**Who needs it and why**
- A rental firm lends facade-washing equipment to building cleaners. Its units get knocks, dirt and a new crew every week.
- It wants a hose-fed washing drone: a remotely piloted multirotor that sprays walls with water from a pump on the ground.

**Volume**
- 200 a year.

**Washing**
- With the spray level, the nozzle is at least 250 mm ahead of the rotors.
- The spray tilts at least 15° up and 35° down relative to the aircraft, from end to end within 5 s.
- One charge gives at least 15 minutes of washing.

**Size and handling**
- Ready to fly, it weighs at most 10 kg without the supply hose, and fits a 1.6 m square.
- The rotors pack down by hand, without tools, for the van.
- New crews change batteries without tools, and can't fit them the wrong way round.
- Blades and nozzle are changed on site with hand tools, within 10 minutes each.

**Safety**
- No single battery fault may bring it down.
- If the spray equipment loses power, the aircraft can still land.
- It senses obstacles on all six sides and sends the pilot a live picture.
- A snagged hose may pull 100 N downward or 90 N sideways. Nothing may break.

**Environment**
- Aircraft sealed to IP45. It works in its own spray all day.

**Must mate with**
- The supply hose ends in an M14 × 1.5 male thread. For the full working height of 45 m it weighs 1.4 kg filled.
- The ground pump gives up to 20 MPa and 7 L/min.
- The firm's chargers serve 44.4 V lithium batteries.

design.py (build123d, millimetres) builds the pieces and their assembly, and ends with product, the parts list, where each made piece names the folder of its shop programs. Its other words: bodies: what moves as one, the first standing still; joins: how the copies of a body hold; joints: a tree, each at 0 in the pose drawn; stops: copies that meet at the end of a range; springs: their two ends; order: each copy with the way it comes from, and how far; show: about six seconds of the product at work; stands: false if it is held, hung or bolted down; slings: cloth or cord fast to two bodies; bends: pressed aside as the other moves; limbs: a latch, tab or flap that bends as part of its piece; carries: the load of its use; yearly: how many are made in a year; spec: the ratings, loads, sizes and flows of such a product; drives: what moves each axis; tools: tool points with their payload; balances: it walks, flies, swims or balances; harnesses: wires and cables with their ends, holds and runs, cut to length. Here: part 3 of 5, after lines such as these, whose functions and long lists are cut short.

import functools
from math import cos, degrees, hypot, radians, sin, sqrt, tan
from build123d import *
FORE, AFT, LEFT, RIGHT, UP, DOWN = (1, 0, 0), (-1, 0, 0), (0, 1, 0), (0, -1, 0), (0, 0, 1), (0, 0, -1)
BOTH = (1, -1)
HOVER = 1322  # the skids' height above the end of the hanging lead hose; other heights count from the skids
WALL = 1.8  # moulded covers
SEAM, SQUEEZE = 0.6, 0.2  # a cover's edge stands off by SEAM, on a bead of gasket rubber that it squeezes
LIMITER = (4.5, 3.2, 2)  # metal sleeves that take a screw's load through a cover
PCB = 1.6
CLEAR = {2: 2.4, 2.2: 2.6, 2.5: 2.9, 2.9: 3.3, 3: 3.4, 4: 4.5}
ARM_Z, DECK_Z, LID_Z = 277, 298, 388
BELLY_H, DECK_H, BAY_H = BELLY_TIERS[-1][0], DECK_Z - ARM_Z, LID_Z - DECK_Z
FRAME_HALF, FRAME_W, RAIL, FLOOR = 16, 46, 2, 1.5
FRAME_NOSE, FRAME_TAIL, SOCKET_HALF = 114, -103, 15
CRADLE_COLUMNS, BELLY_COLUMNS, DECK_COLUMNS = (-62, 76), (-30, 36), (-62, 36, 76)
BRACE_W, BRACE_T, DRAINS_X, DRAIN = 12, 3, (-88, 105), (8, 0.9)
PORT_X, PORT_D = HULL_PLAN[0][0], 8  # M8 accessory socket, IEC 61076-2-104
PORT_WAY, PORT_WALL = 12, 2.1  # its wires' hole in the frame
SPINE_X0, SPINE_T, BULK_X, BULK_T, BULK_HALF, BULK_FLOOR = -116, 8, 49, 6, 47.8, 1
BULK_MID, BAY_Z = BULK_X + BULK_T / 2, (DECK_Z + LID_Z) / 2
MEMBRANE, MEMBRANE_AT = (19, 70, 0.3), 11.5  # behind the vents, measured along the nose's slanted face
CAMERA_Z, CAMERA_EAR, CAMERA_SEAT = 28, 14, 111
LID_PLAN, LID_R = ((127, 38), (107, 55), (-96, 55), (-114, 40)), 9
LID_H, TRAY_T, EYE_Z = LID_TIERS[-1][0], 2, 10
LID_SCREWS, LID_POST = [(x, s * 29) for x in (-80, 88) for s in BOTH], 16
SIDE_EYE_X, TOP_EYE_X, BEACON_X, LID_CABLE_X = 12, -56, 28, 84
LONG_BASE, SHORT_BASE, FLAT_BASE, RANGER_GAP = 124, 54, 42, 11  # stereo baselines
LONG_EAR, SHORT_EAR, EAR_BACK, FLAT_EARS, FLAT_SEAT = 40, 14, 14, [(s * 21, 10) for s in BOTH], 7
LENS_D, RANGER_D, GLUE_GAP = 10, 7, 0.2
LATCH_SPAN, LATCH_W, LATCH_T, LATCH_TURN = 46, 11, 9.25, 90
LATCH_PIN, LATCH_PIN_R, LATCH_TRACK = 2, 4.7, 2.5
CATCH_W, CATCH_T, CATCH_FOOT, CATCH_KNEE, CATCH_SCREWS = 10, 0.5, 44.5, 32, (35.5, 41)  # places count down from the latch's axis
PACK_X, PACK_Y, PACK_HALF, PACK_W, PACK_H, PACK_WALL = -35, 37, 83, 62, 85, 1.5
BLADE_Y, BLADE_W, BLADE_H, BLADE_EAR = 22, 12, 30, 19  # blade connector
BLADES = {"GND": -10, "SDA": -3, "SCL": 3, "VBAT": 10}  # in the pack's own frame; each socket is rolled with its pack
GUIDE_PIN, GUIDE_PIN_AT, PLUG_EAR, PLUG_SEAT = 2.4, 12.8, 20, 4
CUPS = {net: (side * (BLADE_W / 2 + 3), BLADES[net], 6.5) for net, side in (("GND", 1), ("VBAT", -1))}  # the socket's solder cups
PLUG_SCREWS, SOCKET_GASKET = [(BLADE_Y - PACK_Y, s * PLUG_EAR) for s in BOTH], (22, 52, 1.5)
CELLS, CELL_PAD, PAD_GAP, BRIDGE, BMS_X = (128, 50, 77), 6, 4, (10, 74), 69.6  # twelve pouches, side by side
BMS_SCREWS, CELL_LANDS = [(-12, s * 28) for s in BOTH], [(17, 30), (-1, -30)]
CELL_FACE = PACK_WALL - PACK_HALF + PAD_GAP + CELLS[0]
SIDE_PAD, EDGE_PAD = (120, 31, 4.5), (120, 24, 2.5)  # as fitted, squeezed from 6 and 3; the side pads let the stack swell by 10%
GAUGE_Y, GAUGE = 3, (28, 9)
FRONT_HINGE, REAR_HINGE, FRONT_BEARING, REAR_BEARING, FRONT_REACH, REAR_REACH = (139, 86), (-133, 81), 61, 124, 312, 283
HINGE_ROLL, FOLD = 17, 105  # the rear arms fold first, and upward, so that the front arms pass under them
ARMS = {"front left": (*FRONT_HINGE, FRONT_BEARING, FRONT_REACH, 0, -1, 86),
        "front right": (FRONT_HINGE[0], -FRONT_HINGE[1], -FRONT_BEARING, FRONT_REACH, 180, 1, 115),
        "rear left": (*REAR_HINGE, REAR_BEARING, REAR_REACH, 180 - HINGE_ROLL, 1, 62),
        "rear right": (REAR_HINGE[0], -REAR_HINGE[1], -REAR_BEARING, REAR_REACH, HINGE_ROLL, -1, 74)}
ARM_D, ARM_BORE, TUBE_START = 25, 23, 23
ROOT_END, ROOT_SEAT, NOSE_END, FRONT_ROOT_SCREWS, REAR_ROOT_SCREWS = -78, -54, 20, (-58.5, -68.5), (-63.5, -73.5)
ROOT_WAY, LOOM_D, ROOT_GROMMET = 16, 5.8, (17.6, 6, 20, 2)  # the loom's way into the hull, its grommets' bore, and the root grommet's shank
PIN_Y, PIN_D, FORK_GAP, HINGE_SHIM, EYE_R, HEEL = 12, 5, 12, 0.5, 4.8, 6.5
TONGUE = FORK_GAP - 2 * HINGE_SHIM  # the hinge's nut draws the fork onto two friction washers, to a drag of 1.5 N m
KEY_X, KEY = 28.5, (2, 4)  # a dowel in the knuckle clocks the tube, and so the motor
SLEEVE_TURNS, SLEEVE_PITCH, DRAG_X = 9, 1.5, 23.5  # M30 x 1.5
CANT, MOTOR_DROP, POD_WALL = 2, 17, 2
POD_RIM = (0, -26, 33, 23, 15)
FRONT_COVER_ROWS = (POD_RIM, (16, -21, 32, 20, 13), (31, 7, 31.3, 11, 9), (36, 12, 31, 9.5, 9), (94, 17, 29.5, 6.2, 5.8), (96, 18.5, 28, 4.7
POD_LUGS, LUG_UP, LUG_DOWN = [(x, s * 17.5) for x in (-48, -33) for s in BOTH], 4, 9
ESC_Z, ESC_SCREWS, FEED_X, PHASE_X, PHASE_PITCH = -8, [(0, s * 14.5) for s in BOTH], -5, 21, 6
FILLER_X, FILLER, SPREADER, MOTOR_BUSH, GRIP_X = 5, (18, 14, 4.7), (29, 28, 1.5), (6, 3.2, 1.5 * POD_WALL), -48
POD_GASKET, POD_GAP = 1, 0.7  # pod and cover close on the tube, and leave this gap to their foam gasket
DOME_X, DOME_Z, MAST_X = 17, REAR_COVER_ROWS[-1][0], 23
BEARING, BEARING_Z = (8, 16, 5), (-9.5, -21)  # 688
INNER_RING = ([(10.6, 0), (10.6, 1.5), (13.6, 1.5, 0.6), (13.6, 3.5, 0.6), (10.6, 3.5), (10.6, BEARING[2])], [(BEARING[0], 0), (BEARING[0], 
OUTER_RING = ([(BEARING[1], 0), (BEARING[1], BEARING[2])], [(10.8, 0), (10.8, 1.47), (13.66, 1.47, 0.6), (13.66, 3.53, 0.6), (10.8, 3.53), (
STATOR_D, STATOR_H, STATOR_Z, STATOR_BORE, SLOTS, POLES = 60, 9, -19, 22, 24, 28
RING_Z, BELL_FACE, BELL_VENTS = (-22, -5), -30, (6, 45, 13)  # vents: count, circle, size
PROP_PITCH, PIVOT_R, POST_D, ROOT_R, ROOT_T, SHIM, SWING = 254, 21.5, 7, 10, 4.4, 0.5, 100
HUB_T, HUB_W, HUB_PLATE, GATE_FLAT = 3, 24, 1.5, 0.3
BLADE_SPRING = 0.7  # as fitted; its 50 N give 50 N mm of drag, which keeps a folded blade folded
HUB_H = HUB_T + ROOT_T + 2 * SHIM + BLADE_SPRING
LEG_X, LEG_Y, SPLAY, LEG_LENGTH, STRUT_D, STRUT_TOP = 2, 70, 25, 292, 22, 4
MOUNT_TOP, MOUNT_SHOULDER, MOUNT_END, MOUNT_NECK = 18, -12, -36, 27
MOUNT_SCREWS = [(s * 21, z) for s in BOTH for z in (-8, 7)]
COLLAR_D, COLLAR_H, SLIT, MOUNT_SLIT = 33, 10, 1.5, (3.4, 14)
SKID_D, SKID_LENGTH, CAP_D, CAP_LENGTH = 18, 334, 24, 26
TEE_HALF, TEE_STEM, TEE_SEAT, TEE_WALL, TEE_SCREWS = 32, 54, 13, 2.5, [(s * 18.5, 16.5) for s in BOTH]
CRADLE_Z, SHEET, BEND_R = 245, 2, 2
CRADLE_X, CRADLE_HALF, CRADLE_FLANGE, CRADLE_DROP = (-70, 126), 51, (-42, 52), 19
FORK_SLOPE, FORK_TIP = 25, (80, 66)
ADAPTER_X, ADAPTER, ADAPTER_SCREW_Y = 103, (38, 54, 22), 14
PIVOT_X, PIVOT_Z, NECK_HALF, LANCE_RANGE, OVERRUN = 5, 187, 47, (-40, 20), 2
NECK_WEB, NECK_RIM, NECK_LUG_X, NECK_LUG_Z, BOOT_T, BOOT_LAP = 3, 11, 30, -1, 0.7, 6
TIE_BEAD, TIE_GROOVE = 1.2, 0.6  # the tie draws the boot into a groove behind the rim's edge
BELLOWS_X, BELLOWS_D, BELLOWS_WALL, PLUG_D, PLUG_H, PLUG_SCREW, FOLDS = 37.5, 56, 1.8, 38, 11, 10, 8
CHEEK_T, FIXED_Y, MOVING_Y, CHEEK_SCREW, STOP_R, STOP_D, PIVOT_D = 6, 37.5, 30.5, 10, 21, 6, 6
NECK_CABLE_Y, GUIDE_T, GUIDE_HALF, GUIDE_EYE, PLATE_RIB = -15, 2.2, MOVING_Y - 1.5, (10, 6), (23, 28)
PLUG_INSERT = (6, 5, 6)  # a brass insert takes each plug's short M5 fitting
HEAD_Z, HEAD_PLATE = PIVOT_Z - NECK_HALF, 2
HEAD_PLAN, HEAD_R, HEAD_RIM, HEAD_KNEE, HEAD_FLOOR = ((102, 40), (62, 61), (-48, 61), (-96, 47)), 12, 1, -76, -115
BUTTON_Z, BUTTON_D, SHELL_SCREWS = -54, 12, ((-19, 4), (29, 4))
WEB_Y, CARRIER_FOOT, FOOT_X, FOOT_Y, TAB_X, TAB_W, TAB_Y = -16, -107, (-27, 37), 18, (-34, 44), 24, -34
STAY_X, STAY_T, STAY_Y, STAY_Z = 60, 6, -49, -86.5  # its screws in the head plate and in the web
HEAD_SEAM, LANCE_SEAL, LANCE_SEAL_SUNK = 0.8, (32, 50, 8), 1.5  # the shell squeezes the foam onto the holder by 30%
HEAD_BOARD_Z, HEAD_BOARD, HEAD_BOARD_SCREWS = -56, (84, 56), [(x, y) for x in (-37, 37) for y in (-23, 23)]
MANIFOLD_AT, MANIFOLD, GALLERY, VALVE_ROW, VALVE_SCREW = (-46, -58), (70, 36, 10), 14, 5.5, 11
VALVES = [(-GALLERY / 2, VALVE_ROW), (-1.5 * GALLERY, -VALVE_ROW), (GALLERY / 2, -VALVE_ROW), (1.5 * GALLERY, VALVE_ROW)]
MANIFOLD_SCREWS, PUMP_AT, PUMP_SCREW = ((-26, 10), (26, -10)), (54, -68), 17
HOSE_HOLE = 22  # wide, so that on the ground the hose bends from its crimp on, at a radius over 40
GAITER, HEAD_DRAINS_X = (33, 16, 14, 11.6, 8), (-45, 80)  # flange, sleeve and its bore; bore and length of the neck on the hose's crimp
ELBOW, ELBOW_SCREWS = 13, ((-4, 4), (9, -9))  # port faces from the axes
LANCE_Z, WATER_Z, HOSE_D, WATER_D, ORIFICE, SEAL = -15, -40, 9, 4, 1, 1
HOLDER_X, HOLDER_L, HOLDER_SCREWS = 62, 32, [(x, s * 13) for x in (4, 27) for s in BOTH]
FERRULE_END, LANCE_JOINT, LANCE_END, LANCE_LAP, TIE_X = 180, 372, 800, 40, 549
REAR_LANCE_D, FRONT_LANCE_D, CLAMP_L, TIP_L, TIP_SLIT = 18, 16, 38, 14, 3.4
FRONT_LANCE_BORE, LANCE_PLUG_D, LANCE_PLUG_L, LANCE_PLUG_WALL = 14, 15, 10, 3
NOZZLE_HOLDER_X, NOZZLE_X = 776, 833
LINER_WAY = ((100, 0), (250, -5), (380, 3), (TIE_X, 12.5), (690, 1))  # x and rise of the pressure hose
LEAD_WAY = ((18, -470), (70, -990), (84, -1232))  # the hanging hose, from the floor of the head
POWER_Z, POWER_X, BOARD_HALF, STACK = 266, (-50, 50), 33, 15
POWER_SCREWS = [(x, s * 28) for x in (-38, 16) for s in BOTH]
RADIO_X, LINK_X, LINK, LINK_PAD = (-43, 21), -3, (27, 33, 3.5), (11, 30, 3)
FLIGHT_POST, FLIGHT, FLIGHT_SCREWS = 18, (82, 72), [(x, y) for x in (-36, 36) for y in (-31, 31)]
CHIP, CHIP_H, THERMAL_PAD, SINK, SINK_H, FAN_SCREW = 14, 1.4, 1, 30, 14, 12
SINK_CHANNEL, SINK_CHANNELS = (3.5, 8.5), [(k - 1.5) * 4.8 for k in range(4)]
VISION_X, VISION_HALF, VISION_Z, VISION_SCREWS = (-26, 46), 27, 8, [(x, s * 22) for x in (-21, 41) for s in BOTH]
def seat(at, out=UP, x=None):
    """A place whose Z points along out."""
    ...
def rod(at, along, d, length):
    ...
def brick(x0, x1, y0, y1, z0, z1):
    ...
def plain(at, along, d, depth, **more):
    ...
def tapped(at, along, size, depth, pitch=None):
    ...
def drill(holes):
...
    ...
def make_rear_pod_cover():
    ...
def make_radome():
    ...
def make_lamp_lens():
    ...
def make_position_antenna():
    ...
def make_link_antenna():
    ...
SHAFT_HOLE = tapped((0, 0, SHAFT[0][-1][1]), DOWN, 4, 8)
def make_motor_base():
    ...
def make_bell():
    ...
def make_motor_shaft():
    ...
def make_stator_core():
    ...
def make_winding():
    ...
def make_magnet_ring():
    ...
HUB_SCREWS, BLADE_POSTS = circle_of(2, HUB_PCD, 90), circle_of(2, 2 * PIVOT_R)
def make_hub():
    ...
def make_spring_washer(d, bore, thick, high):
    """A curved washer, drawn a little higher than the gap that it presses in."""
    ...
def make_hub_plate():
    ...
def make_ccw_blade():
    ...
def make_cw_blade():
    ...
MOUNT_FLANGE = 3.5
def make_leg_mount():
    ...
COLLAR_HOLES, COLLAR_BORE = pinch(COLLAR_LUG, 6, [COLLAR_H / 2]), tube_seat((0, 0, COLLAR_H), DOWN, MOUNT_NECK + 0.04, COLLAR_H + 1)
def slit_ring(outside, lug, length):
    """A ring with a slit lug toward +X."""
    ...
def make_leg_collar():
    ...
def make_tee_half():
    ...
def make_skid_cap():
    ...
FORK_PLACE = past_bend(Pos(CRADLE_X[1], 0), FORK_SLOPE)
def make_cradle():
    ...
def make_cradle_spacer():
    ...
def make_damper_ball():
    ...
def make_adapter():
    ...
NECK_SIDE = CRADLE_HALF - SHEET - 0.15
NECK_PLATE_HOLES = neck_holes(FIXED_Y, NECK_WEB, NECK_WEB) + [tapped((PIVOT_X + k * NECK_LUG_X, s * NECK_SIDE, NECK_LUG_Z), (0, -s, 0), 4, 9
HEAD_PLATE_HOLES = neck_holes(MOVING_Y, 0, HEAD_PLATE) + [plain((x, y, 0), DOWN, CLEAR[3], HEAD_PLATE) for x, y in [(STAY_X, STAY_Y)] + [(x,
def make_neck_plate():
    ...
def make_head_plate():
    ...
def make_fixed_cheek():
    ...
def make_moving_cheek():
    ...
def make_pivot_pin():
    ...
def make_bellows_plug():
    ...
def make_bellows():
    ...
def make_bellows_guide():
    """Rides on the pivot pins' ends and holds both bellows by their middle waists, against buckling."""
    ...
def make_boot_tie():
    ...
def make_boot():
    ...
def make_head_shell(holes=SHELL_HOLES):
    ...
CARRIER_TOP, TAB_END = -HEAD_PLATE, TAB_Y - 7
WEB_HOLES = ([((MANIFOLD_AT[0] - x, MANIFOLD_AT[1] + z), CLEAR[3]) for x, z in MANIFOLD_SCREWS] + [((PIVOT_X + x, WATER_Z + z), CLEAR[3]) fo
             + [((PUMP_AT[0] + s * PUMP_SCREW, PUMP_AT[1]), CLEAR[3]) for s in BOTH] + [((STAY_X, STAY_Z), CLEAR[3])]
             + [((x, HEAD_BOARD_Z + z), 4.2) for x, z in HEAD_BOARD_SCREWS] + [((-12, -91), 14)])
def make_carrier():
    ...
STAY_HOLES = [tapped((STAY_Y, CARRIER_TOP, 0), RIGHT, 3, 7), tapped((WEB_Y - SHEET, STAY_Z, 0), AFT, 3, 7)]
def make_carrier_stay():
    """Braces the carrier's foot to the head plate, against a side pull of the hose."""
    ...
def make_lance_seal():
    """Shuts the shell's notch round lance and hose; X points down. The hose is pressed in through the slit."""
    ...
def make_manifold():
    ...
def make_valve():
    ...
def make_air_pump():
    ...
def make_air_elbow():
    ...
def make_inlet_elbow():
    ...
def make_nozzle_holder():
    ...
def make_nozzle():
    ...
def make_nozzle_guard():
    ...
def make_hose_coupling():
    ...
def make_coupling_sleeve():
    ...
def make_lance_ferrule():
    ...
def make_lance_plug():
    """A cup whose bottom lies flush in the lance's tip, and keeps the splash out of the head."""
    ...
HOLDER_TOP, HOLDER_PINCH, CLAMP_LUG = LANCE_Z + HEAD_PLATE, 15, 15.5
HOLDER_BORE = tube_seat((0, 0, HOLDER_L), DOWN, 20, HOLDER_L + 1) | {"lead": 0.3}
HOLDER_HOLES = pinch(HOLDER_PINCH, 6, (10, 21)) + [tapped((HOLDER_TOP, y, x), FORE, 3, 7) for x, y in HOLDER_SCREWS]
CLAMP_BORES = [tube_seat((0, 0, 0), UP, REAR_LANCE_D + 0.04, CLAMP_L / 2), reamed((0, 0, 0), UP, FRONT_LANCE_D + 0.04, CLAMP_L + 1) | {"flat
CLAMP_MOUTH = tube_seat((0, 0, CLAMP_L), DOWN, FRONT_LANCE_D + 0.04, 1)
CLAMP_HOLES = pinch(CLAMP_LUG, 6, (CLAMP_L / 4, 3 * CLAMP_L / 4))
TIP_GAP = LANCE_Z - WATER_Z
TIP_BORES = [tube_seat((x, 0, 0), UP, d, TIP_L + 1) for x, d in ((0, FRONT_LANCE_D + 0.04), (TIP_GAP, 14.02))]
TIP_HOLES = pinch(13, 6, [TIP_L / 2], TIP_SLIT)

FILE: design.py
def make_lance_holder():
    with BuildPart() as holder:
        with BuildSketch() as outline:
            Polygon(*whole([(HOLDER_PINCH + 4, 6), (10.2, 6), (0, 16.5), (HOLDER_TOP, 16.5)]), align=None)
            fillet([v for v in outline.vertices() if HOLDER_TOP < v.X < HOLDER_PINCH], 4.2)
            Rectangle(25, SLIT, align=(Align.MIN, Align.CENTER), mode=Mode.SUBTRACT)
        extrude(amount=HOLDER_L)
        drill([HOLDER_BORE, *HOLDER_HOLES])
    return holder.part


def make_lance_clamp():
    with BuildPart() as clamp:
        add(slit_ring(24, CLAMP_LUG, CLAMP_L))
        drill([*CLAMP_BORES, CLAMP_MOUTH, *CLAMP_HOLES])
    return clamp.part


def make_tip_clamp():
    with BuildPart() as clamp:
        with BuildSketch() as outline:
            Circle(FRONT_LANCE_D / 2 + 2)
            with Locations((TIP_GAP, 0)):
                Circle(9)
            Rectangle(TIP_GAP, 12, align=(Align.MIN, Align.CENTER))
            fillet([v for v in outline.vertices() if abs(abs(v.Y) - 6) < 0.01], 3.2)
            Rectangle(TIP_GAP + 12, TIP_SLIT, align=(Align.MIN, Align.CENTER), mode=Mode.SUBTRACT)
        extrude(amount=TIP_L)
        drill(TIP_BORES + TIP_HOLES)
    return clamp.part


FITTING_L, SMALL_STUD, LARGE_STUD = 28, (10, 14, 7.5), (14, 17, 12)
INLET_H = WATER_Z - ELBOW - SEAL - HEAD_FLOOR


def hose_end(thread, flats, stud):
    """A crimped swivel stud: the thread lies below Z = 0, the hose leaves upward."""
    with BuildPart() as end:
        with BuildSketch():
            RegularPolygon(flats / 2, 6, major_radius=False)
        extrude(amount=8)
        add([rod((0, 0, 0), DOWN, thread, stud), rod((0, 0, 8), UP, 12, FITTING_L - 8)])
        add(rod((0, 0, -stud), UP, WATER_D, FITTING_L + stud), mode=Mode.SUBTRACT)
    return end.part


def hose(path, end, ends=((0, 1), (1, -1))):
    with BuildPart() as piece:
        with BuildSketch(Plane(origin=path @ 0, z_dir=path % 0)):
            Circle(HOSE_D / 2)
            Circle(WATER_D / 2 + 0.1, mode=Mode.SUBTRACT)
        sweep(path=path)
        add([seat(path @ t - (path % t) * s * FITTING_L, (path % t) * s) * end for t, s in ends])
    return piece.part


def make_lance_hose():
    way = [(PIVOT_X + ELBOW + SEAL + FITTING_L, 0), *LINER_WAY, (NOZZLE_HOLDER_X - SEAL - FITTING_L, 0)]
    slopes = [0, -0.01, 0, 0.08, 0, -0.04, 0]
    return hose(Edge.make_spline([Vector(x, 0, z) for x, z in way], [Vector(1, 0, s) for s in slopes], parameters=[x for x, _ in way], scale=False), hose_end(*SMALL_STUD))


def make_lead_hose_end():
    """The lead hose inside the head. Its stud stays clear of the ground, so that the hose can bend aside on landing."""
    return hose(Edge.make_line((0, 0, INLET_H - FITTING_L), (0, 0, 0)), hose_end(*SMALL_STUD), ends=((0, 1),))


def make_lead_hose():
    path = Edge.make_spline([Vector(x, 0, z) for x, z in ((0, 0), *LEAD_WAY)], [Vector(DOWN), Vector(DOWN)])
    return hose(path, hose_end(*LARGE_STUD), ends=((1, -1),))


def make_open_grommet(hole, plate, bore):
    return turned(([(hole + 3, -plate - 3, 1), (hole + 3, -plate), (hole, -plate), (hole, 0), (hole + 1.6, 0), (hole, 2)], [(bore, -plate - 3, 1), (bore, 2)]))


def make_hose_gaiter():
    """Joins the lead hose's crimp to the carrier's foot, and leaves the hose free between them. Its flange seals on the shell's floor."""
    flange, sleeve, bore, neck, grip = GAITER
    low, crimp = HEAD_FLOOR + WALL - SQUEEZE - CARRIER_FOOT, HEAD_FLOOR + INLET_H - FITTING_L - CARRIER_FOOT
    return turned(([(flange, low), (flange, -SHEET), (HOSE_HOLE, -SHEET), (HOSE_HOLE, 0), (HOSE_HOLE + 1.6, 0), (HOSE_HOLE, 2), (sleeve, 2), (sleeve, crimp - 5),
                    (neck + 2.4, crimp), (neck + 2.4, crimp + grip)],
                   [(bore + 6, low), (bore, -SHEET), (bore, crimp - 5), (neck, crimp), (neck, crimp + grip)]))


def make_hose_tie():
    drop = (FRONT_LANCE_D + HOSE_D) / 2
    with BuildPart() as tie:
        with BuildSketch():
            for grow, mode in ((1.2, Mode.ADD), (0.02, Mode.SUBTRACT)):
                big, small = FRONT_LANCE_D / 2 + grow, HOSE_D / 2 + grow
                lean = (big - small) / drop
                Circle(big, mode=mode)
                with Locations((drop, 0)):
                    Circle(small, mode=mode)
                Polygon(*whole([(drop + small * lean, small * sqrt(1 - lean ** 2)), (big * lean, big * sqrt(1 - lean ** 2))]), align=None, mode=mode)
            with Locations((-FRONT_LANCE_D / 2 - 2.6, 0)):
                Rectangle(4, 5)
        extrude(amount=2.4, both=True)
    return tie.part


# ---------------------------------------------------------------- circuit boards

def board(x0, x1, half, radius, holes, d, plated=()):
    with BuildPart() as piece:
        with BuildSketch():
            with Locations(((x0 + x1) / 2, 0)):
                RectangleRounded(x1 - x0, 2 * half, radius)
            for (x, y, *size) in (*holes, *plated):
                with Locations((x, y)):
                    Circle((size[0] if size else d) / 2, mode=Mode.SUBTRACT)
        extrude(amount=PCB)
    return piece.part


SINK_SCREWS = [(s * FAN_SCREW, k * FAN_SCREW) for s in BOTH for k in BOTH]

BOARDS = {"speed": (-19, 28, 19, 11, ESC_SCREWS, 2.4), "power": (*POWER_X, BOARD_HALF, 3, POWER_SCREWS, 3.2), "radio": (*RADIO_X, BOARD_HALF, 3, POWER_SCREWS, 3.2),
          "flight": (-FLIGHT[0] / 2, FLIGHT[0] / 2, FLIGHT[1] / 2, 3, FLIGHT_SCREWS + [(x, y, 2.7) for x, y in SINK_SCREWS], 3.2),
          "vision": (*VISION_X, VISION_HALF, 3, VISION_SCREWS, 2.4), "pack": (-26, 26, 36, 3, BMS_SCREWS, 2.4),
          "head": (-HEAD_BOARD[0] / 2, HEAD_BOARD[0] / 2, HEAD_BOARD[1] / 2, 3, HEAD_BOARD_SCREWS, 3.2)}


def make_speed_controller():
    return board(*BOARDS["speed"], [(*at, 2.15) for at in [(FEED_X, s * PHASE_PITCH / 2) for s in BOTH] + [(PHASE_X, k * PHASE_PITCH) for k in (-1, 0, 1)]])


def make_power_board():
    return board(*BOARDS["power"])


def make_radio_board():
    return board(*BOARDS["radio"])


def make_flight_board():
    return board(*BOARDS["flight"])


def make_vision_board():
    return board(*BOARDS["vision"])


def make_pack_board():
    return board(*BOARDS["pack"], [(*at, 4.4) for at in CELL_LANDS] + [(PACK_Y - BLADE_Y, BLADES[net], 3) for net in CUPS])


def make_head_board():
    return board(*BOARDS["head"])


SINK_FLOOR = CHIP_H + 0.8 * THERMAL_PAD
SINK_HOLES = [tapped((x, y, SINK_H), DOWN, 2.5, SINK_H + 1) for x, y in SINK_SCREWS]


def make_heat_sink():
    with BuildPart() as sink:
        Box(SINK, SINK, SINK_H, align=(Align.CENTER, Align.CENTER, Align.MIN))
        with BuildSketch():
            Rectangle(SINK, 19)
            Rectangle(19, SINK)
        extrude(amount=SINK_FLOOR, mode=Mode.SUBTRACT)
        with BuildSketch(Plane.XY.offset(SINK_H)), Locations(*[(0, y) for y in SINK_CHANNELS]):
            Rectangle(SINK, SINK_CHANNEL[0])
        extrude(amount=-SINK_CHANNEL[1], mode=Mode.SUBTRACT)
        drill(SINK_HOLES)
    return sink.part


# ---------------------------------------------------------------- other bought parts

def lenses(base):
    return [rod((s * gap / 2, 0, -2), UP, d - 1.5, 2) for gap, d in ((base, LENS_D), (RANGER_GAP, RANGER_D)) for s in BOTH]


def make_stereo_bar(base, ear):
    with BuildPart() as bar:
        add([brick(-base / 2 - 6, base / 2 + 6, -5.5, 5.5, -10, -2), *lenses(base)])
        for s in BOTH:
            add(brick(s * ear - 3, s * ear + 3, 0, 1.5, -EAR_BACK - 3, -9))
            add(rod((s * ear, 0, -EAR_BACK), LEFT, CLEAR[2.2], 2), mode=Mode.SUBTRACT)
    return bar.part


def make_stereo_head():
    with BuildPart() as head:
        add([brick(-FLAT_BASE / 2 - 6, FLAT_BASE / 2 + 6, -6, 6, -9, -2), *[brick(x - 3, x + 3, 0, y + 3, -FLAT_SEAT, 1.5 - FLAT_SEAT) for x, y in FLAT_EARS], *lenses(FLAT_BASE)])
        add([rod((x, y, -9), UP, CLEAR[2.2], 9) for x, y in FLAT_EARS], mode=Mode.SUBTRACT)
    return head.part


def make_pilot_camera():
    with BuildPart() as camera:
        add([brick(-9.5, 9.5, -9.5, 9.5, -6, 4), brick(-CAMERA_EAR - 3, CAMERA_EAR + 3, -3, 3, -1.5, 0), rod((0, 0, 4), UP, 14, 8)])
        add([rod((s * CAMERA_EAR, 0, -2), UP, CLEAR[2.2], 3) for s in BOTH] + [rod((0, 0, 11.2), UP, 10, 1)], mode=Mode.SUBTRACT)
    return camera.part


def make_fan():
    with BuildPart() as fan:
        with BuildSketch():
            RectangleRounded(SINK, SINK, 3)
            Circle(14, mode=Mode.SUBTRACT)
            Circle(7)
            with PolarLocations(10.4, 7):
                Rectangle(9, 1, 25)
            with Locations(*SINK_SCREWS):
                Circle(1.4, mode=Mode.SUBTRACT)
        extrude(amount=7)
    return fan.part


def block(length, width, height):
    with BuildPart() as piece:
        Box(length, width, height, align=(Align.CENTER, Align.CENTER, Align.MIN))
    return piece.part


HEADS = {"ISO7380": {2.5: (4.7, 1.4, 1.5), 3: (5.7, 1.65, 2), 4: (7.6, 2.2, 2.5)}, "ISO4762": {2: (3.8, 2, 1.5), 3: (5.5, 3, 2.5), 4: (7, 4, 3)},
         "TAPPING": {2.2: (4.2, 1.8, 1.5), 2.9: (5.5, 2.4, 2)}}


@functools.cache
def make_screw(name):
    standard, size = name.split()
    d, length = (float(v) for v in size.lstrip("M").split("x"))
    across, high, key = HEADS[standard][d]
    tip = [(0.2 * d, -length), (d, 0.8 * d - length)] if standard == "TAPPING" else [(d, -length, 0.12 * d)]
    crown = {"ISO7380": [(across, 0.2 * high), (0.8 * across, 0.7 * high), (0.5 * across, high)], "ISO4762": [(across, high, 0.1 * d)], "TAPPING": [(across, 0.55 * high), (0.66 * across, high)]}
    with BuildPart() as screw:
        revolve(half_section(([*tip, (d, 0), (across, 0), *crown[standard]], [])), Axis.Z)
        with BuildSketch(Plane.XY.offset(high)):
            RegularPolygon(key / 2, 6, major_radius=False)
        extrude(amount=-0.55 * high, mode=Mode.SUBTRACT)
    return screw.part


def make_pillar(length):
    with BuildPart() as pillar:
        with BuildSketch():
            RegularPolygon(2.5, 6, major_radius=False)
        extrude(amount=length)
        add(rod((0, 0, 0), DOWN, 3, 6))
        add(rod((0, 0, length), DOWN, 3, 7), mode=Mode.SUBTRACT)
    return pillar.part


def make_e_clip():
    with BuildPart() as clip:
        add(tube(11, 5, 0.7))
        add(brick(0, 6, -2.1, 2.1, 0, 1), mode=Mode.SUBTRACT)
    return clip.part


def make_ear_clamp():
    with BuildPart() as clamp:
        shut = PLUG_D + 2 * 0.8 * BELLOWS_WALL  # it squeezes the cuff by a fifth
        add([Pos(0, 0, 1) * tube(shut + 1.2, shut, 7), brick(shut / 2 + 0.3, shut / 2 + 3.3, -2.5, 2.5, 1, 8)])
    return clamp.part


def make_grommet(plate):
    return turned(([(8.4, -plate - 1.5), (9.6, -plate), (8, -plate), (8, 0), (11, 0), (11, 1.5)], [(2.6, -plate - 1.5), (2.6, 1.5)]))


def make_window(d):
    return turned(([(d, 0), (d, 1.1)], []))


def make_dowel(d, length):
    return turned(([(d, 0, d / 10), (d, length, d / 10)], []))


def make_gel_damper():
    return turned(([(7, 0), (7, 3)], []))


def make_port_socket():
    return turned(([(7, -9), (7, -4.2), (12, -4.2), (12, -2.1), (PORT_D, -2.1), (PORT_D, 0), (12, 0), (12, 2), (PORT_D, 2), (PORT_D, 9)], []))


def make_port_plug():
    return turned(([(11, 2.5), (11, 13), (9.5, 14), (9.5, 26), (6, 33)], []), holes=[plain((0, 0, 2.5), UP, PORT_D, 6.5, flat=True)])


def make_shoulder_screw():
    with BuildPart() as screw:
        top = 12 - LATCH_HUB
        revolve(half_section(([(4, -LATCH_HUB - 8, 0.4), (4, -LATCH_HUB), (5, -LATCH_HUB), (5, top), (9, top), (9, top + 3, 0.4)], [])), Axis.Z)
        with BuildSketch(Plane.XY.offset(top + 3)):
            RegularPolygon(1.5, 6, major_radius=False)
        extrude(amount=-2, mode=Mode.SUBTRACT)
    return screw.part


def make_pivot_bush():
    return turned(([(8.04, -CHEEK_T, 0.3), (8.04, 0), (12, 0), (12, 0.9)], [(PIVOT_D + 0.02, -CHEEK_T), (PIVOT_D + 0.02, 0.9)]))


def make_plug_insert():
    d, bore, length = PLUG_INSERT
    return turned(([(d, -length), (d, 0)], [(bore, -length), (bore, 0)]))


def make_blanking_screw():
    return turned(([(5, -4), (5, 0), (8, 0), (8, 4, 0.4)], []))


def make_pressure_sensor():
    return turned(([(5, -4), (5, 0), (9.5, 0), (9.5, 9, 1)], []))


def make_relief_valve():
    return turned(([(5, -4), (5, 0), (8, 0), (8, 10, 0.6)], []))


def make_button():
    return turned(([(10, -10.5), (10, -9), (BUTTON_D, -9), (BUTTON_D, 0), (14, 0), (14, 1.5, 0.6), (9, 1.5), (9, 2.2)], []))


def make_button_nut():
    with BuildPart() as nut:
        with BuildSketch():
            RegularPolygon(7, 6, major_radius=False)
            Circle(BUTTON_D / 2, mode=Mode.SUBTRACT)
        extrude(amount=2.5)
    return nut.part


def make_clinch_nut():
    return turned(([(4.2, -0.9), (4.2, 0), (6.3, 0), (6.3, 1.5)], [(3, -0.9), (3, 1.5)]))


# ---------------------------------------------------------------- where everything sits

AIR = Pos(0, 0, HOVER)
HULL, BAY, LID, CRADLE, HEAD = (AIR * Pos(0, 0, z) for z in (ARM_Z, BAY_Z, LID_Z, CRADLE_Z, HEAD_Z))
NECK, PIVOT = AIR * Pos(0, 0, PIVOT_Z + NECK_HALF), AIR * Pos(PIVOT_X, 0, PIVOT_Z)
ARM_AT = [HULL * hinge for hinge in HINGES]
FOLD_AT = [at * Rot(arm[4], 0, 0) for at, arm in zip(ARM_AT, ARMS.values())]
PIN_AT = [at * Pos(0, PIN_Y, 0) * Rot(180 * (arm[4] > 90), 0, 0) for at, arm in zip(FOLD_AT, ARMS.values())]  # every head is on top
POD_AT = [at * Pos(arm[3], 0, 0) for at, arm in zip(ARM_AT, ARMS.values())]
MOTOR_AT = [at * MOTOR_SEAT for at in POD_AT]
ROTOR_AT = [at * Rot(0, 0, arm[6] - arm[2]) for at, arm in zip(MOTOR_AT, ARMS.values())]
HUB_AT = [at * Pos(0, 0, BELL_FACE) for at in ROTOR_AT]
BLADE_AT = [at * Rot(0, 0, turn) * Pos(PIVOT_R, 0, -HUB_T - SHIM - ROOT_T / 2) for at in HUB_AT for turn in (0, 180)]
BLADE_HANDS = [arm[5] for arm in ARMS.values() for _ in BOTH]
LEG_AT = [HULL * Pos(LEG_X, 0, 0) * Rot(0, 0, turn) * Pos(0, LEG_Y, 0) * Rot(SPLAY, 0, 0) for turn in (0, 180)]
FOOT_AT = [at * Pos(0, 0, -LEG_LENGTH) for at in LEG_AT]
COLLAR_AT = [at * Pos(0, 0, MOUNT_END) * Rot(0, 0, 180) for at in LEG_AT]
TEE_AT = [at * seat((0, 0, 0), (0, s, 0), (-s, 0, 0)) for at in FOOT_AT for s in BOTH]
PACK_AT = [BAY * Rot(turn, 0, 0) * Pos(PACK_X, PACK_Y, 0) for turn in (0, 180)]
BMS_AT = [at * seat((BMS_X, 0, 0), AFT, RIGHT) for at in PACK_AT]
BULKHEAD_AT = BAY * seat((BULK_X, 0, 0), FORE, LEFT)
SOCKET_AT = [at * seat((BULK_X + BULK_T - PACK_X, BLADE_Y - PACK_Y, 0), FORE, LEFT) for at in PACK_AT]  # the right one is upside down, as its pack is
FLIGHT_AT = BULKHEAD_AT * Pos(0, 0, BULK_T + FLIGHT_POST)
POWER_AT = AIR * Pos(0, 0, POWER_Z)
RADIO_AT = POWER_AT * Pos(0, 0, PCB + STACK)
LATCH_AT = BAY * seat((SPINE_X0 - LATCH_HUB, 0, 0), AFT, LEFT)
CATCH_AT = BAY * seat((SPINE_X0, 0, -CATCH_KNEE), AFT, UP)
FRONT_CASE_AT = [at * seat((0, 0, 0), FORE, LEFT) for at in PACK_AT]
CAMERA_AT = BAY * seat((CAMERA_SEAT, 0, CAMERA_Z), FORE, LEFT)
IMU_AT = AIR * Pos(104, 0, DECK_Z)
PORT_AT = HULL * seat((PORT_X, 0, 0), FORE)
CHEEK_AT = {y: [PIVOT * seat((0, s * (y + CHEEK_T / 2) + CHEEK_T / 2, 0), RIGHT, FORE) for s in BOTH] for y in (FIXED_Y, MOVING_Y)}
BELLOWS_AT = [PIVOT * Pos(s * BELLOWS_X, 0, -NECK_HALF) for s in BOTH]
PLUG_AT = BELLOWS_AT + [at * seat((0, 0, 2 * NECK_HALF), DOWN, FORE) for at in BELLOWS_AT]
MANIFOLD_PLACE, PUMP_PLACE = (HEAD * seat((x, WEB_Y, z), LEFT, AFT) for x, z in (MANIFOLD_AT, PUMP_AT))
VALVE_AT = [MANIFOLD_PLACE * Pos(x, y, MANIFOLD[2]) for x, y in VALVES]
AIR_ELBOW_AT = [at * seat((0, 0, 0), DOWN, LEFT) for at in BELLOWS_AT] + [MANIFOLD_PLACE * seat((k * GALLERY, MANIFOLD[1] / 2, MANIFOLD[2] / 2), LEFT, UP) for k in (-1, 1, 0)]
*SENSOR_AT, RELIEF_AT = (MANIFOLD_PLACE * seat((k * GALLERY, -MANIFOLD[1] / 2, MANIFOLD[2] / 2), RIGHT) for k in (-1, 1, 0))
STAY_AT = HEAD * seat((STAY_X, 0, 0), FORE, LEFT)
HEAD_BOARD_AT = HEAD * seat((0, WEB_Y - 8, HEAD_BOARD_Z), RIGHT, FORE)
BUTTON_AT = HEAD * seat((HEAD_PLAN[-1][0] + 1.4, 0, BUTTON_Z), AFT)
INLET_AT = HEAD * Pos(PIVOT_X, 0, HEAD_FLOOR)
COUPLING_AT = INLET_AT * Pos(LEAD_WAY[-1][0], 0, LEAD_WAY[-1][1] - FITTING_L - SEAL)


def on_lance(x, z=LANCE_Z, toward=DOWN):
    return HEAD * seat((x, 0, z), FORE, toward)


def heads(place, holes, lift=0):
    """Seats for the screws of these holes, lifted by what they clamp."""
    return [place * seat(h["at"], -Vector(h["along"])) * Pos(0, 0, lift) for h in holes]


def grid(places, points, z=0, out=UP):
    return [at * seat((x, y, z), out) for at in (places if isinstance(places, list) else [places]) for x, y in points]


HOLDER_AT, CLAMP_AT, TIP_AT = on_lance(HOLDER_X), on_lance(LANCE_JOINT - CLAMP_L / 2, toward=UP), on_lance(LANCE_END - TIP_L)
SCREWS = {  # metric screws have a nylon locking patch: liquid thread locker would crack the covers
    "Brace screw": ("ISO7380 M3x8", grid(HULL, columns([LEG_X]), FRAME_HALF)),
    "Root screw": ("ISO7380 M3x8", [HULL * at for at in ROOT_SEATS]),
    "Belly screw": ("ISO7380 M3x8", grid(HULL, columns(BELLY_COLUMNS), -FRAME_HALF - WALL, DOWN)),
    "Deck screw": ("ISO7380 M3x10", grid(HULL, columns(DECK_COLUMNS), DECK_H)),
    "Tower screw": ("ISO7380 M3x10", grid(HULL, TOWER_FEET, FRAME_HALF, DOWN)),
    "Catch screw": ("ISO7380 M2.5x6", grid(CATCH_AT, [(CATCH_KNEE - down, 0) for down in CATCH_SCREWS], CATCH_T)),
    "Tray screw": ("ISO7380 M3x8", grid(LID, TOWER_HEADS, TRAY_T)),
    "Bulkhead screw": ("ISO7380 M3x12", heads(BULKHEAD_AT, BULKHEAD_HOLES[:2])),
    "Socket screw": ("ISO7380 M3x8", grid(SOCKET_AT, [(0, s * BLADE_EAR) for s in BOTH], 2)),
    "Nose screw": ("ISO7380 M2.5x6", heads(BAY, NOSE_HOLES, -0.04)),
    "Lid screw": ("TAPPING 2.9x9.5", grid(LID, LID_SCREWS, LID_POST + WALL)),
    "Sensor screw": ("TAPPING 2.2x6.5", [LID * Pos(x, y, z + 1.5) for x, y, z in BAR_EARS] + grid(LID * TOP_EYE, FLAT_EARS, 1.5 - FLAT_SEAT)),
    "Belly sensor screw": ("TAPPING 2.2x6.5", grid(HULL * BELLY_EYE, FLAT_EARS, -FLAT_SEAT, DOWN)),
    "Camera screw": ("TAPPING 2.2x6.5", grid(CAMERA_AT, [(s * CAMERA_EAR, 0) for s in BOTH], -1.5, DOWN)),
    "Vision board screw": ("TAPPING 2.2x6.5", grid(LID, VISION_SCREWS, VISION_Z + PCB)),
    "Radio board screw": ("ISO7380 M3x6", grid(RADIO_AT, POWER_SCREWS, PCB)),
    "Flight board screw": ("ISO7380 M3x6", grid(FLIGHT_AT, FLIGHT_SCREWS, PCB)),
    "Sink screw": ("ISO7380 M2.5x6", grid(FLIGHT_AT, SINK_SCREWS, 0, DOWN)),
    "Fan screw": ("ISO7380 M2.5x12", grid(FLIGHT_AT, SINK_SCREWS, PCB + SINK_H + 7)),
    "Pack board screw": ("TAPPING 2.2x6.5", grid(BMS_AT, BMS_SCREWS, 0, DOWN)),
    "Pack plug screw": ("TAPPING 2.2x6.5", grid(FRONT_CASE_AT, PLUG_SCREWS, PACK_HALF - PLUG_SEAT + PACK_WALL)),
    "Pod screw": ("TAPPING 2.9x13", grid(POD_AT, POD_LUGS, LUG_UP)),
    "Controller screw": ("TAPPING 2.2x6.5", grid(POD_AT, ESC_SCREWS, ESC_Z + PCB)),
    "Antenna screw": ("ISO7380 M2.5x6", grid(POD_AT[2:], [(DOME_X, s * 11) for s in BOTH], DOME_Z - POD_WALL, DOWN)),
    "Motor screw": ("ISO7380 M3x10", grid(MOTOR_AT, MOTOR_SCREWS, MOTOR_BUSH[2] + SPREADER[2])),
    "Retainer screw": ("ISO7380 M4x8", [at * Pos(0, 0, SHAFT_HOLE["at"][2] + 1) for at in ROTOR_AT]),
    "Hub screw": ("ISO4762 M3x16", grid(HUB_AT, HUB_SCREWS, -HUB_H - HUB_PLATE, DOWN)),
    "Blade screw": ("ISO7380 M3x8", grid(HUB_AT, BLADE_POSTS, -HUB_H - HUB_PLATE, DOWN)),
    "Mount screw": ("ISO4762 M3x10", [at * PAD_IN_MOUNT * seat((x, MOUNT_FLANGE, z), LEFT) for at in LEG_AT for x, z in MOUNT_SCREWS]),
    "Collar screw": ("ISO4762 M3x12", [head for at in COLLAR_AT for head in heads(at, COLLAR_HOLES[:1])]),
    "Tee screw": ("TAPPING 2.9x13", grid(TEE_AT, TEE_SCREWS[:1], LUG_UP)),
    "Cradle screw": ("ISO4762 M3x25", grid(CRADLE, columns(CRADLE_COLUMNS), -SHEET, DOWN)),
    "Adapter screw": ("ISO7380 M3x8", grid(CRADLE, [(ADAPTER_X, s * ADAPTER_SCREW_Y) for s in BOTH])),
    "Module screw": ("ISO4762 M4x10", heads(NECK, NECK_PLATE_HOLES[-4:], CRADLE_HALF - NECK_SIDE)),
    "Neck screw": ("ISO7380 M3x8", heads(NECK, NECK_PLATE_HOLES[:8])),
    "Head screw": ("ISO7380 M3x8", grid(HEAD, [h["at"][:2] for h in HEAD_PLATE_HOLES[:8]], -HEAD_PLATE, DOWN)),
    "Carrier screw": ("ISO7380 M3x6", heads(HEAD, HEAD_PLATE_HOLES[-6:-4])),
    "Holder screw": ("ISO7380 M3x8", heads(HEAD, HEAD_PLATE_HOLES[-4:])),
    "Web screw": ("ISO7380 M3x6", [HEAD * seat((x, WEB_Y - SHEET, z), RIGHT) for (x, z), _ in WEB_HOLES[:6]]),
    "Stay screw": ("ISO7380 M3x8", heads(STAY_AT, STAY_HOLES, SHEET)),
    "Valve screw": ("ISO4762 M2x10", grid(VALVE_AT, [(s * VALVE_SCREW, 0) for s in BOTH], 6)),
    "Head board screw": ("ISO7380 M3x6", grid(HEAD_BOARD_AT, HEAD_BOARD_SCREWS, PCB)),
    "Shell screw": ("ISO7380 M3x6", grid(HEAD, SHELL_SCREWS, CARRIER_FOOT - SHEET - WALL, DOWN)),
    "Pinch screw": ("ISO4762 M3x12", heads(HOLDER_AT, HOLDER_HOLES[:4:2]) + heads(CLAMP_AT, CLAMP_HOLES[::2]) + heads(TIP_AT, TIP_HOLES[:1])),
}
WINDOWS = ([(LID * at * Pos(0, 0, 1.1), d) for at, d in RIM_WINDOWS]
           + [(place * at * Pos(0, 0, 0.9), d) for place, eye in ((LID, TOP_EYE), (HULL, BELLY_EYE)) for at, d in eye_holes(eye, FLAT_BASE)])


def each(places, piece):
    return [at * piece for at in places]


def screws(name):
    return each(SCREWS[name][1], make_screw(SCREWS[name][0]))


def moved(places, *shift):
    return [at * Pos(*shift) for at in places]


if __name__ == "__main__":
    assembly = Compound(children=[
        HULL * make_centre_frame(),  # Centre frame-1
        HULL * Pos(LEG_X, 0, FRAME_HALF - BRACE_T) * make_leg_brace(),  # Leg brace-1
        HULL * make_belly_cover(),  # Belly cover-1
        HULL * make_deck_cover(),  # Deck cover-1
        HULL * make_hull_seal(),  # Hull seal-1
        HULL * TAIL_SEAT * make_tail_cover(),  # Tail cover-1
        HULL * Pos(0, 0, FRAME_HALF) * make_tower_plate(),  # Tower plate-1
        *each(grid(HULL, DECK_LIMITERS, DECK_H - LIMITER[2]) + grid(LID, TOWER_HEADS), tube(*LIMITER)),  # Limiter
        BAY * seat((0, 0, 0), RIGHT, FORE) * make_spine(),  # Spine-1
        BULKHEAD_AT * make_bulkhead(),  # Bulkhead-1
        BAY * make_nose_cover(),  # Nose cover-1
        BAY * make_nose_seal(),  # Nose seal-1
        *each([BAY * membrane_seat(s) for s in BOTH], block(*MEMBRANE)),  # Vent membrane
        CAMERA_AT * Pos(0, 0, 3.1) * tube(19, 14, 6),  # Lens seal-1
        LID * edge_seal(LID_PLAN, LID_R, SEAM, TRAY_T),  # Lid seal-1
        LID * make_lid_tray(),  # Lid tray-1
        LID * make_top_cover(),  # Top cover-1
        LID * Pos(BEACON_X, 0, LID_H) * make_beacon_lens(),  # Beacon lens-1
        *each([LID * at for at in SIDE_EYES], make_stereo_bar(LONG_BASE, LONG_EAR)),  # Side stereo bar
        *each([LID * at for at in END_EYES], make_stereo_bar(SHORT_BASE, SHORT_EAR)),  # End stereo bar
        *each([LID * TOP_EYE, HULL * BELLY_EYE], make_stereo_head()),  # Stereo head
        *each([at for at, d in WINDOWS if d == LENS_D], make_window(LENS_D)),  # Camera window
        *each([at for at, d in WINDOWS if d == RANGER_D], make_window(RANGER_D)),  # Ranger window
        CAMERA_AT * make_pilot_camera(),  # Pilot camera-1
        POWER_AT * make_power_board(),  # Power board-1
        *each(grid(POWER_AT, POWER_SCREWS, PCB), make_pillar(STACK)),  # Radio pillar
        RADIO_AT * make_radio_board(),  # Radio board-1
        RADIO_AT * Pos(LINK_X, 0, PCB) * block(*LINK),  # Link module-1
        RADIO_AT * Pos(LEG_X, 0, PCB + LINK[2]) * block(*LINK_PAD),  # Link pad-1
        *each(grid(BULKHEAD_AT, FLIGHT_SCREWS, BULK_T), make_pillar(FLIGHT_POST)),  # Flight pillar
        FLIGHT_AT * make_flight_board(),  # Flight board-1
        FLIGHT_AT * Pos(0, 0, PCB) * block(CHIP, CHIP, CHIP_H),  # Processor-1
        FLIGHT_AT * Pos(0, 0, PCB + CHIP_H) * block(CHIP, CHIP, THERMAL_PAD),  # Thermal pad-1
        FLIGHT_AT * Pos(0, 0, PCB) * make_heat_sink(),  # Heat sink-1
        FLIGHT_AT * Pos(0, 0, PCB + SINK_H) * make_fan(),  # Fan-1
        *each(grid(IMU_AT, circle_of(4, 20, 45)), make_gel_damper()),  # Gel damper
        IMU_AT * Pos(0, 0, 3) * block(22, 22, 10),  # Inertial unit-1
        LID * Pos(0, 0, VISION_Z) * make_vision_board(),  # Vision board-1
        *each(SOCKET_AT, make_pack_socket()),  # Pack socket
        *each(moved(SOCKET_AT, 0, 0, -BULK_T - SOCKET_GASKET[2]), make_socket_gasket()),  # Socket gasket
        HULL * seat((FRAME_NOSE + 2, 0, 0), FORE) * make_open_grommet(PORT_WAY, PORT_WALL, 8),  # Frame grommet-1
        PORT_AT * make_port_socket(),  # Port socket-1
        PORT_AT * make_port_plug(),  # Port plug-1
        LATCH_AT * make_latch(),  # Latch-1
        LATCH_AT * Pos(0, 0, LATCH_T) * tube(10, 5.3, 0.5),  # Wave washer-1
        LATCH_AT * make_shoulder_screw(),  # Latch screw-1
        LATCH_AT * Pos(0, -LATCH_PIN_R, -6.3) * make_dowel(LATCH_PIN, 6),  # Latch pin-1
        CATCH_AT * make_latch_catch(),  # Latch catch-1
        *each(FRONT_CASE_AT, make_front_case()),  # Front case
        *each([at * seat((0, 0, 0), AFT, RIGHT) for at in PACK_AT], make_rear_case()),  # Rear case
        *each([at * seat((PACK_WALL - PACK_HALF, 0, s * 22), FORE, LEFT) for at in PACK_AT for s in BOTH], make_cell_pad()),  # Cell pad
        *each(moved(PACK_AT, PACK_WALL - PACK_HALF + PAD_GAP, 0, 0), make_cell_stack()),  # Cell stack
        *each([at * seat((CELL_FACE - CELLS[0] / 2, s * CELLS[1] / 2, k * 20.5), (0, s, 0), FORE) for at in PACK_AT for s in BOTH for k in BOTH], block(*SIDE_PAD)),  # Side pad
        *each([at * seat((CELL_FACE - CELLS[0] / 2, 0, s * CELLS[2] / 2), (0, 0, s), FORE) for at in PACK_AT for s in BOTH], block(*EDGE_PAD)),  # Edge pad
        *each([at * seat((CELL_FACE, -BMS_SCREWS[0][0], 0), FORE, LEFT) for at in PACK_AT], make_board_bridge()),  # Board bridge
        *each(BMS_AT, make_pack_board()),  # Pack board
        *each([at * seat((PACK_HALF, BLADE_Y - PACK_Y, 0), FORE, LEFT) for at in PACK_AT], make_pack_plug()),  # Pack plug

        *each([at * seat((-PACK_HALF, GAUGE_Y, 0), AFT, LEFT) for at in PACK_AT], make_gauge()),  # Gauge
        *each(FOLD_AT, make_arm_root()),  # Arm root
        *each([at * seat((ROOT_END, 0, 0), FORE) for at in ARM_AT], make_root_grommet()),  # Root grommet
        *each(moved(PIN_AT, 0, 0, PIN_SEAT), make_hinge_pin()),  # Hinge pin
        *each(grid(PIN_AT, [(0, 0)], -PIN_SEAT, DOWN), make_hinge_nut()),  # Hinge nut
        *each([at * Pos(0, 0, z) for at in PIN_AT for z in (TONGUE / 2, -FORK_GAP / 2)], tube(9.5, PIN_D + 0.1, HINGE_SHIM)),  # Hinge washer
        *each([at * seat(KEY_HOLE["at"], RIGHT) for at in FOLD_AT], make_dowel(*KEY)),  # Tube dowel
        *each(FOLD_AT, make_knuckle()),  # Knuckle
        *each([at * seat((DRAG_X, 0, 0), FORE) for at in FOLD_AT], make_drag_ring()),  # Drag ring
        *each(FOLD_AT, make_lock_sleeve()),  # Lock sleeve
        *each(ARM_AT[:2], make_arm_tube(FRONT_REACH, 0)),  # Front arm tube
        *each(ARM_AT[2:], make_arm_tube(REAR_REACH, HINGE_ROLL)),  # Rear arm tube
        *each([at * seat((GRIP_X - 2, 0, 0), FORE) for at in POD_AT], tube(ARM_BORE + 1, LOOM_D, 4)),  # Arm grommet
        *each(POD_AT, make_pod()),  # Pod
        *each([at * Pos(0, 0, -POD_GAP / 2) * Rot(turn, 0, 0) * Pos(0, 0, -POD_GASKET / 2) for at in POD_AT for turn in (0, 180)], make_pod_gasket()),  # Pod gasket
        *each(grid(MOTOR_AT, MOTOR_SCREWS), tube(*MOTOR_BUSH)),  # Motor bush
        *each(moved(MOTOR_AT, 0, 0, MOTOR_BUSH[2]), make_heat_spreader()),  # Heat spreader
        *each(POD_AT[:2], make_front_pod_cover()),  # Front pod cover
        *each(POD_AT[2:], make_rear_pod_cover()),  # Rear pod cover
        *each([at * seat((POD_RIM[2] - 2.7, 0, 0), FORE, LEFT) for at in POD_AT[:2]], make_lamp_lens()),  # Red lens
        *each([at * seat((POD_RIM[2] - 2.7, 0, 0), FORE, LEFT) for at in POD_AT[2:]], make_lamp_lens()),  # Green lens
        *each(moved(POD_AT[:2], MAST_X, 0, FRONT_COVER_ROWS[-1][0] - POD_WALL), make_link_antenna()),  # Link antenna
        *each(moved(POD_AT[2:], DOME_X, 0, DOME_Z), make_position_antenna()),  # Position antenna
        *each(moved(POD_AT[2:], DOME_X, 0, DOME_Z), make_radome()),  # Radome
        *each(moved(POD_AT, 0, 0, ESC_Z), make_speed_controller()),  # Speed controller
        *each(moved(POD_AT, FILLER_X, 0, ESC_Z - FILLER[2]), block(*FILLER)),  # Gap filler
        *each(moved(MOTOR_AT, PHASE_X + 2, 0, -4), tube(8.4, 6.6, 4)),  # Lead bush
        *each(MOTOR_AT, make_motor_base()),  # Motor base
        *each(moved(MOTOR_AT, 0, 0, STATOR_Z), make_stator_core()),  # Stator
        *each(moved(MOTOR_AT, 0, 0, STATOR_Z), make_winding()),  # Winding
        *each([at * Pos(0, 0, z) for at in MOTOR_AT for z in BEARING_Z], turned(OUTER_RING)),  # Bearing outer ring
        *each([at * Pos(0, 0, z) for at in ROTOR_AT for z in BEARING_Z], turned(INNER_RING)),  # Bearing inner ring
        *each(ROTOR_AT, make_magnet_ring()),  # Magnet ring
        *each(ROTOR_AT, make_bell()),  # Bell
        *each(ROTOR_AT, make_motor_shaft()),  # Motor shaft
        *each(moved(ROTOR_AT, 0, 0, BEARING_Z[0] + BEARING[2] - 0.04), make_spring_washer(10.6, 8.1, 0.2, 0.68)),  # Bearing spring
        *each(moved(ROTOR_AT, *SHAFT_HOLE["at"]), tube(12, 4.3, 1)),  # Retainer
        *each(HUB_AT, make_hub()),  # Hub
        *each(moved(HUB_AT, 0, 0, -HUB_H - HUB_PLATE), make_hub_plate()),  # Hub plate
        *each([at for at, hand in zip(BLADE_AT, BLADE_HANDS) if hand > 0], make_ccw_blade()),  # CCW blade
        *each([at for at, hand in zip(BLADE_AT, BLADE_HANDS) if hand < 0], make_cw_blade()),  # CW blade
        *each([at * Pos(0, 0, z) for at in BLADE_AT for z in (ROOT_T / 2, -ROOT_T / 2 - SHIM)], tube(17, POST_D + 0.1, SHIM)),  # Blade washer
        *each(moved(BLADE_AT, 0, 0, -ROOT_T / 2 - SHIM - BLADE_SPRING - 0.04), make_spring_washer(15, POST_D + 0.2, 0.3, BLADE_SPRING + 0.08)),  # Blade spring
        *each(LEG_AT, make_leg_mount()),  # Leg mount
        *each(COLLAR_AT, make_leg_collar()),  # Leg collar
        *each(moved(FOOT_AT, 0, 0, TEE_SEAT + 0.1), tube(STRUT_D, STRUT_D - 2, LEG_LENGTH + STRUT_TOP - TEE_SEAT - 0.1)),  # Strut
        *each(TEE_AT, make_tee_half()),  # Tee half
        *each([at * seat((-SKID_LENGTH / 2, 0, 0), FORE) for at in FOOT_AT], tube(SKID_D, SKID_D - 2, SKID_LENGTH)),  # Skid
        *each([at * seat((s * (SKID_LENGTH / 2 + 3 - CAP_LENGTH), 0, 0), (s, 0, 0)) for at in FOOT_AT for s in BOTH], make_skid_cap()),  # Skid cap
        CRADLE * make_cradle(),  # Cradle-1
        *each(grid(CRADLE, columns(CRADLE_COLUMNS)), make_cradle_spacer()),  # Cradle spacer
        *each(grid(CRADLE * FORK_PLACE, [(FORK_TIP[0] - 3, s * FORK_TIP[1]) for s in BOTH]), make_damper_ball()),  # Damper ball
        CRADLE * Pos(ADAPTER_X, 0, -SHEET) * make_adapter(),  # Payload adapter-1
        NECK * make_neck_plate(),  # Neck plate-1
        NECK * Pos(PIVOT_X, NECK_CABLE_Y, NECK_WEB) * make_grommet(NECK_WEB),  # Neck grommet-1
        *each(CHEEK_AT[FIXED_Y], make_fixed_cheek()),  # Fixed cheek
        *each(CHEEK_AT[MOVING_Y], make_moving_cheek()),  # Moving cheek
        *each([PIVOT * seat((0, s * (MOVING_Y + CHEEK_T), 0), (0, s, 0)) for s in BOTH], make_pivot_bush()),  # Pivot bush
        *each([PIVOT * seat((0, s * (FIXED_Y + CHEEK_T), 0), (0, s, 0)) for s in BOTH], make_pivot_pin()),  # Pivot pin
        *each([PIVOT * seat((0, s * (MOVING_Y - 0.82), 0), (0, s, 0), FORE) for s in BOTH], make_e_clip()),  # Pivot clip
        *each([PIVOT * seat((0, s * (FIXED_Y + CHEEK_T), STOP_R), (0, -s, 0)) for s in BOTH], make_dowel(STOP_D, 14)),  # Stop pin
        *each([PIVOT * seat((0, s * MOVING_Y, STOP_R), (0, s, 0)) for s in BOTH], tube(STOP_D + 4, STOP_D - 0.5, CHEEK_T)),  # Stop ring
        *each(PLUG_AT, make_bellows_plug()),  # Bellows plug
        *each([at * Rot(180, 0, 0) for at in PLUG_AT], make_plug_insert()),  # Plug insert
        *each(BELLOWS_AT, make_bellows()),  # Bellows
        *each([at * Rot(0, 0, turn) for at, turn in zip(PLUG_AT, (180, 0, 180, 0))], make_ear_clamp()),  # Ear clamp
        *each([at * Rot(180, 0, 0) for at in PLUG_AT[2:]], make_blanking_screw()),  # Blanking screw
        PIVOT * make_bellows_guide(),  # Bellows guide-1
        HEAD * make_boot(),  # Boot-1
        NECK * Pos(PIVOT_X, 0, (BOOT_LAP + TIE_BEAD + TIE_GROOVE) / 2 - NECK_RIM) * make_boot_tie(),  # Boot tie-1
        HEAD * make_head_plate(),  # Head plate-1
        HEAD * Pos(PIVOT_X, NECK_CABLE_Y, 0) * make_grommet(HEAD_PLATE),  # Head grommet-1
        HEAD * make_head_shell(),  # Head shell-1
        HEAD * Pos(0, 0, -HEAD_PLATE) * edge_seal(HEAD_PLAN, HEAD_R, HEAD_SEAM, HEAD_PLATE),  # Head seal-1
        on_lance(HOLDER_X + HOLDER_L - LANCE_SEAL_SUNK) * make_lance_seal(),  # Lance seal-1
        BUTTON_AT * make_button(),  # Lit button-1
        BUTTON_AT * Pos(0, 0, -4.8) * make_button_nut(),  # Button nut-1
        HEAD * make_carrier(),  # Carrier-1
        STAY_AT * make_carrier_stay(),  # Carrier stay-1
        *each(grid(HEAD, [(x, TAB_Y) for x in TAB_X], CARRIER_TOP - SHEET, DOWN) + grid(HEAD, SHELL_SCREWS, CARRIER_FOOT), make_clinch_nut()),  # Clinch nut
        *each(grid(HEAD_BOARD_AT, HEAD_BOARD_SCREWS, -8), tube(4.2, 3, 8)),  # Standoff
        HEAD_BOARD_AT * make_head_board(),  # Head board-1
        MANIFOLD_PLACE * make_manifold(),  # Manifold-1
        *each(VALVE_AT[::2], make_valve()),  # Air valve
        *each(VALVE_AT[1::2], make_valve()),  # Vent valve
        RELIEF_AT * make_relief_valve(),  # Relief valve-1
        *each(AIR_ELBOW_AT, make_air_elbow()),  # Air elbow
        *each(SENSOR_AT, make_pressure_sensor()),  # Pressure sensor
        PUMP_PLACE * make_air_pump(),  # Air pump-1
        HEAD * Pos(PIVOT_X, 0, WATER_Z) * make_inlet_elbow(),  # Inlet elbow-1
        HEAD * Pos(PIVOT_X, 0, CARRIER_FOOT) * make_hose_gaiter(),  # Hose gaiter-1
        *each([INLET_AT * Pos(0, 0, INLET_H)] + [on_lance(x, WATER_Z) for x in (PIVOT_X + ELBOW, NOZZLE_HOLDER_X - SEAL, NOZZLE_X - SEAL)], tube(13.5, 10.1, SEAL)),  # Small seal ring
        COUPLING_AT * tube(18, 14.1, SEAL),  # Large seal ring-1
        HEAD * Pos(0, 0, WATER_Z) * make_lance_hose(),  # Lance hose-1
        INLET_AT * make_lead_hose_end(),  # Lead hose end-1
        INLET_AT * make_lead_hose(),  # Lead hose-1
        COUPLING_AT * make_hose_coupling(),  # Hose coupling-1
        COUPLING_AT * make_coupling_sleeve(),  # Coupling sleeve-1
        HOLDER_AT * make_lance_holder(),  # Lance holder-1
        HOLDER_AT * make_lance_ferrule(),  # Lance ferrule-1
        on_lance(HOLDER_X + 60) * tube(REAR_LANCE_D, FRONT_LANCE_D + 0.1, LANCE_JOINT - HOLDER_X - 60),  # Rear lance tube-1
        on_lance(LANCE_JOINT - LANCE_LAP) * tube(FRONT_LANCE_D, FRONT_LANCE_BORE, LANCE_END - LANCE_JOINT + LANCE_LAP),  # Front lance tube-1
        on_lance(LANCE_END - LANCE_PLUG_L) * make_lance_plug(),  # Lance plug-1
        CLAMP_AT * make_lance_clamp(),  # Lance clamp-1
        TIP_AT * make_tip_clamp(),  # Tip clamp-1
        on_lance(TIE_X) * make_hose_tie(),  # Hose tie-1
        on_lance(NOZZLE_HOLDER_X, WATER_Z) * make_nozzle_holder(),  # Nozzle holder-1
        on_lance(NOZZLE_X, WATER_Z) * make_nozzle(),  # Nozzle-1
        on_lance(NOZZLE_X, WATER_Z) * make_nozzle_guard(),  # Nozzle guard-1
        *screws("Brace screw"),  # Brace screw
        *screws("Root screw"),  # Root screw
        *screws("Belly screw"),  # Belly screw
        *screws("Deck screw"),  # Deck screw
        *screws("Tower screw"),  # Tower screw
        *screws("Catch screw"),  # Catch screw
        *screws("Tray screw"),  # Tray screw
        *screws("Bulkhead screw"),  # Bulkhead screw
        *screws("Socket screw"),  # Socket screw
        *screws("Nose screw"),  # Nose screw
        *screws("Lid screw"),  # Lid screw
        *screws("Sensor screw"),  # Sensor screw
        *screws("Belly sensor screw"),  # Belly sensor screw
        *screws("Camera screw"),  # Camera screw
        *screws("Vision board screw"),  # Vision board screw
        *screws("Radio board screw"),  # Radio board screw
        *screws("Flight board screw"),  # Flight board screw
        *screws("Sink screw"),  # Sink screw
        *screws("Fan screw"),  # Fan screw
        *screws("Pack board screw"),  # Pack board screw
        *screws("Pack plug screw"),  # Pack plug screw
        *screws("Pod screw"),  # Pod screw
        *screws("Controller screw"),  # Controller screw
        *screws("Antenna screw"),  # Antenna screw
        *screws("Motor screw"),  # Motor screw
        *screws("Retainer screw"),  # Retainer screw
        *screws("Hub screw"),  # Hub screw
        *screws("Blade screw"),  # Blade screw
        *screws("Mount screw"),  # Mount screw
        *screws("Collar screw"),  # Collar screw
        *screws("Tee screw"),  # Tee screw
        *screws("Cradle screw"),  # Cradle screw
        *screws("Adapter screw"),  # Adapter screw
        *screws("Module screw"),  # Module screw
        *screws("Neck screw"),  # Neck screw
        *screws("Head screw"),  # Head screw
        *screws("Carrier screw"),  # Carrier screw
        *screws("Holder screw"),  # Holder screw
        *screws("Web screw"),  # Web screw
        *screws("Stay screw"),  # Stay screw
        *screws("Valve screw"),  # Valve screw
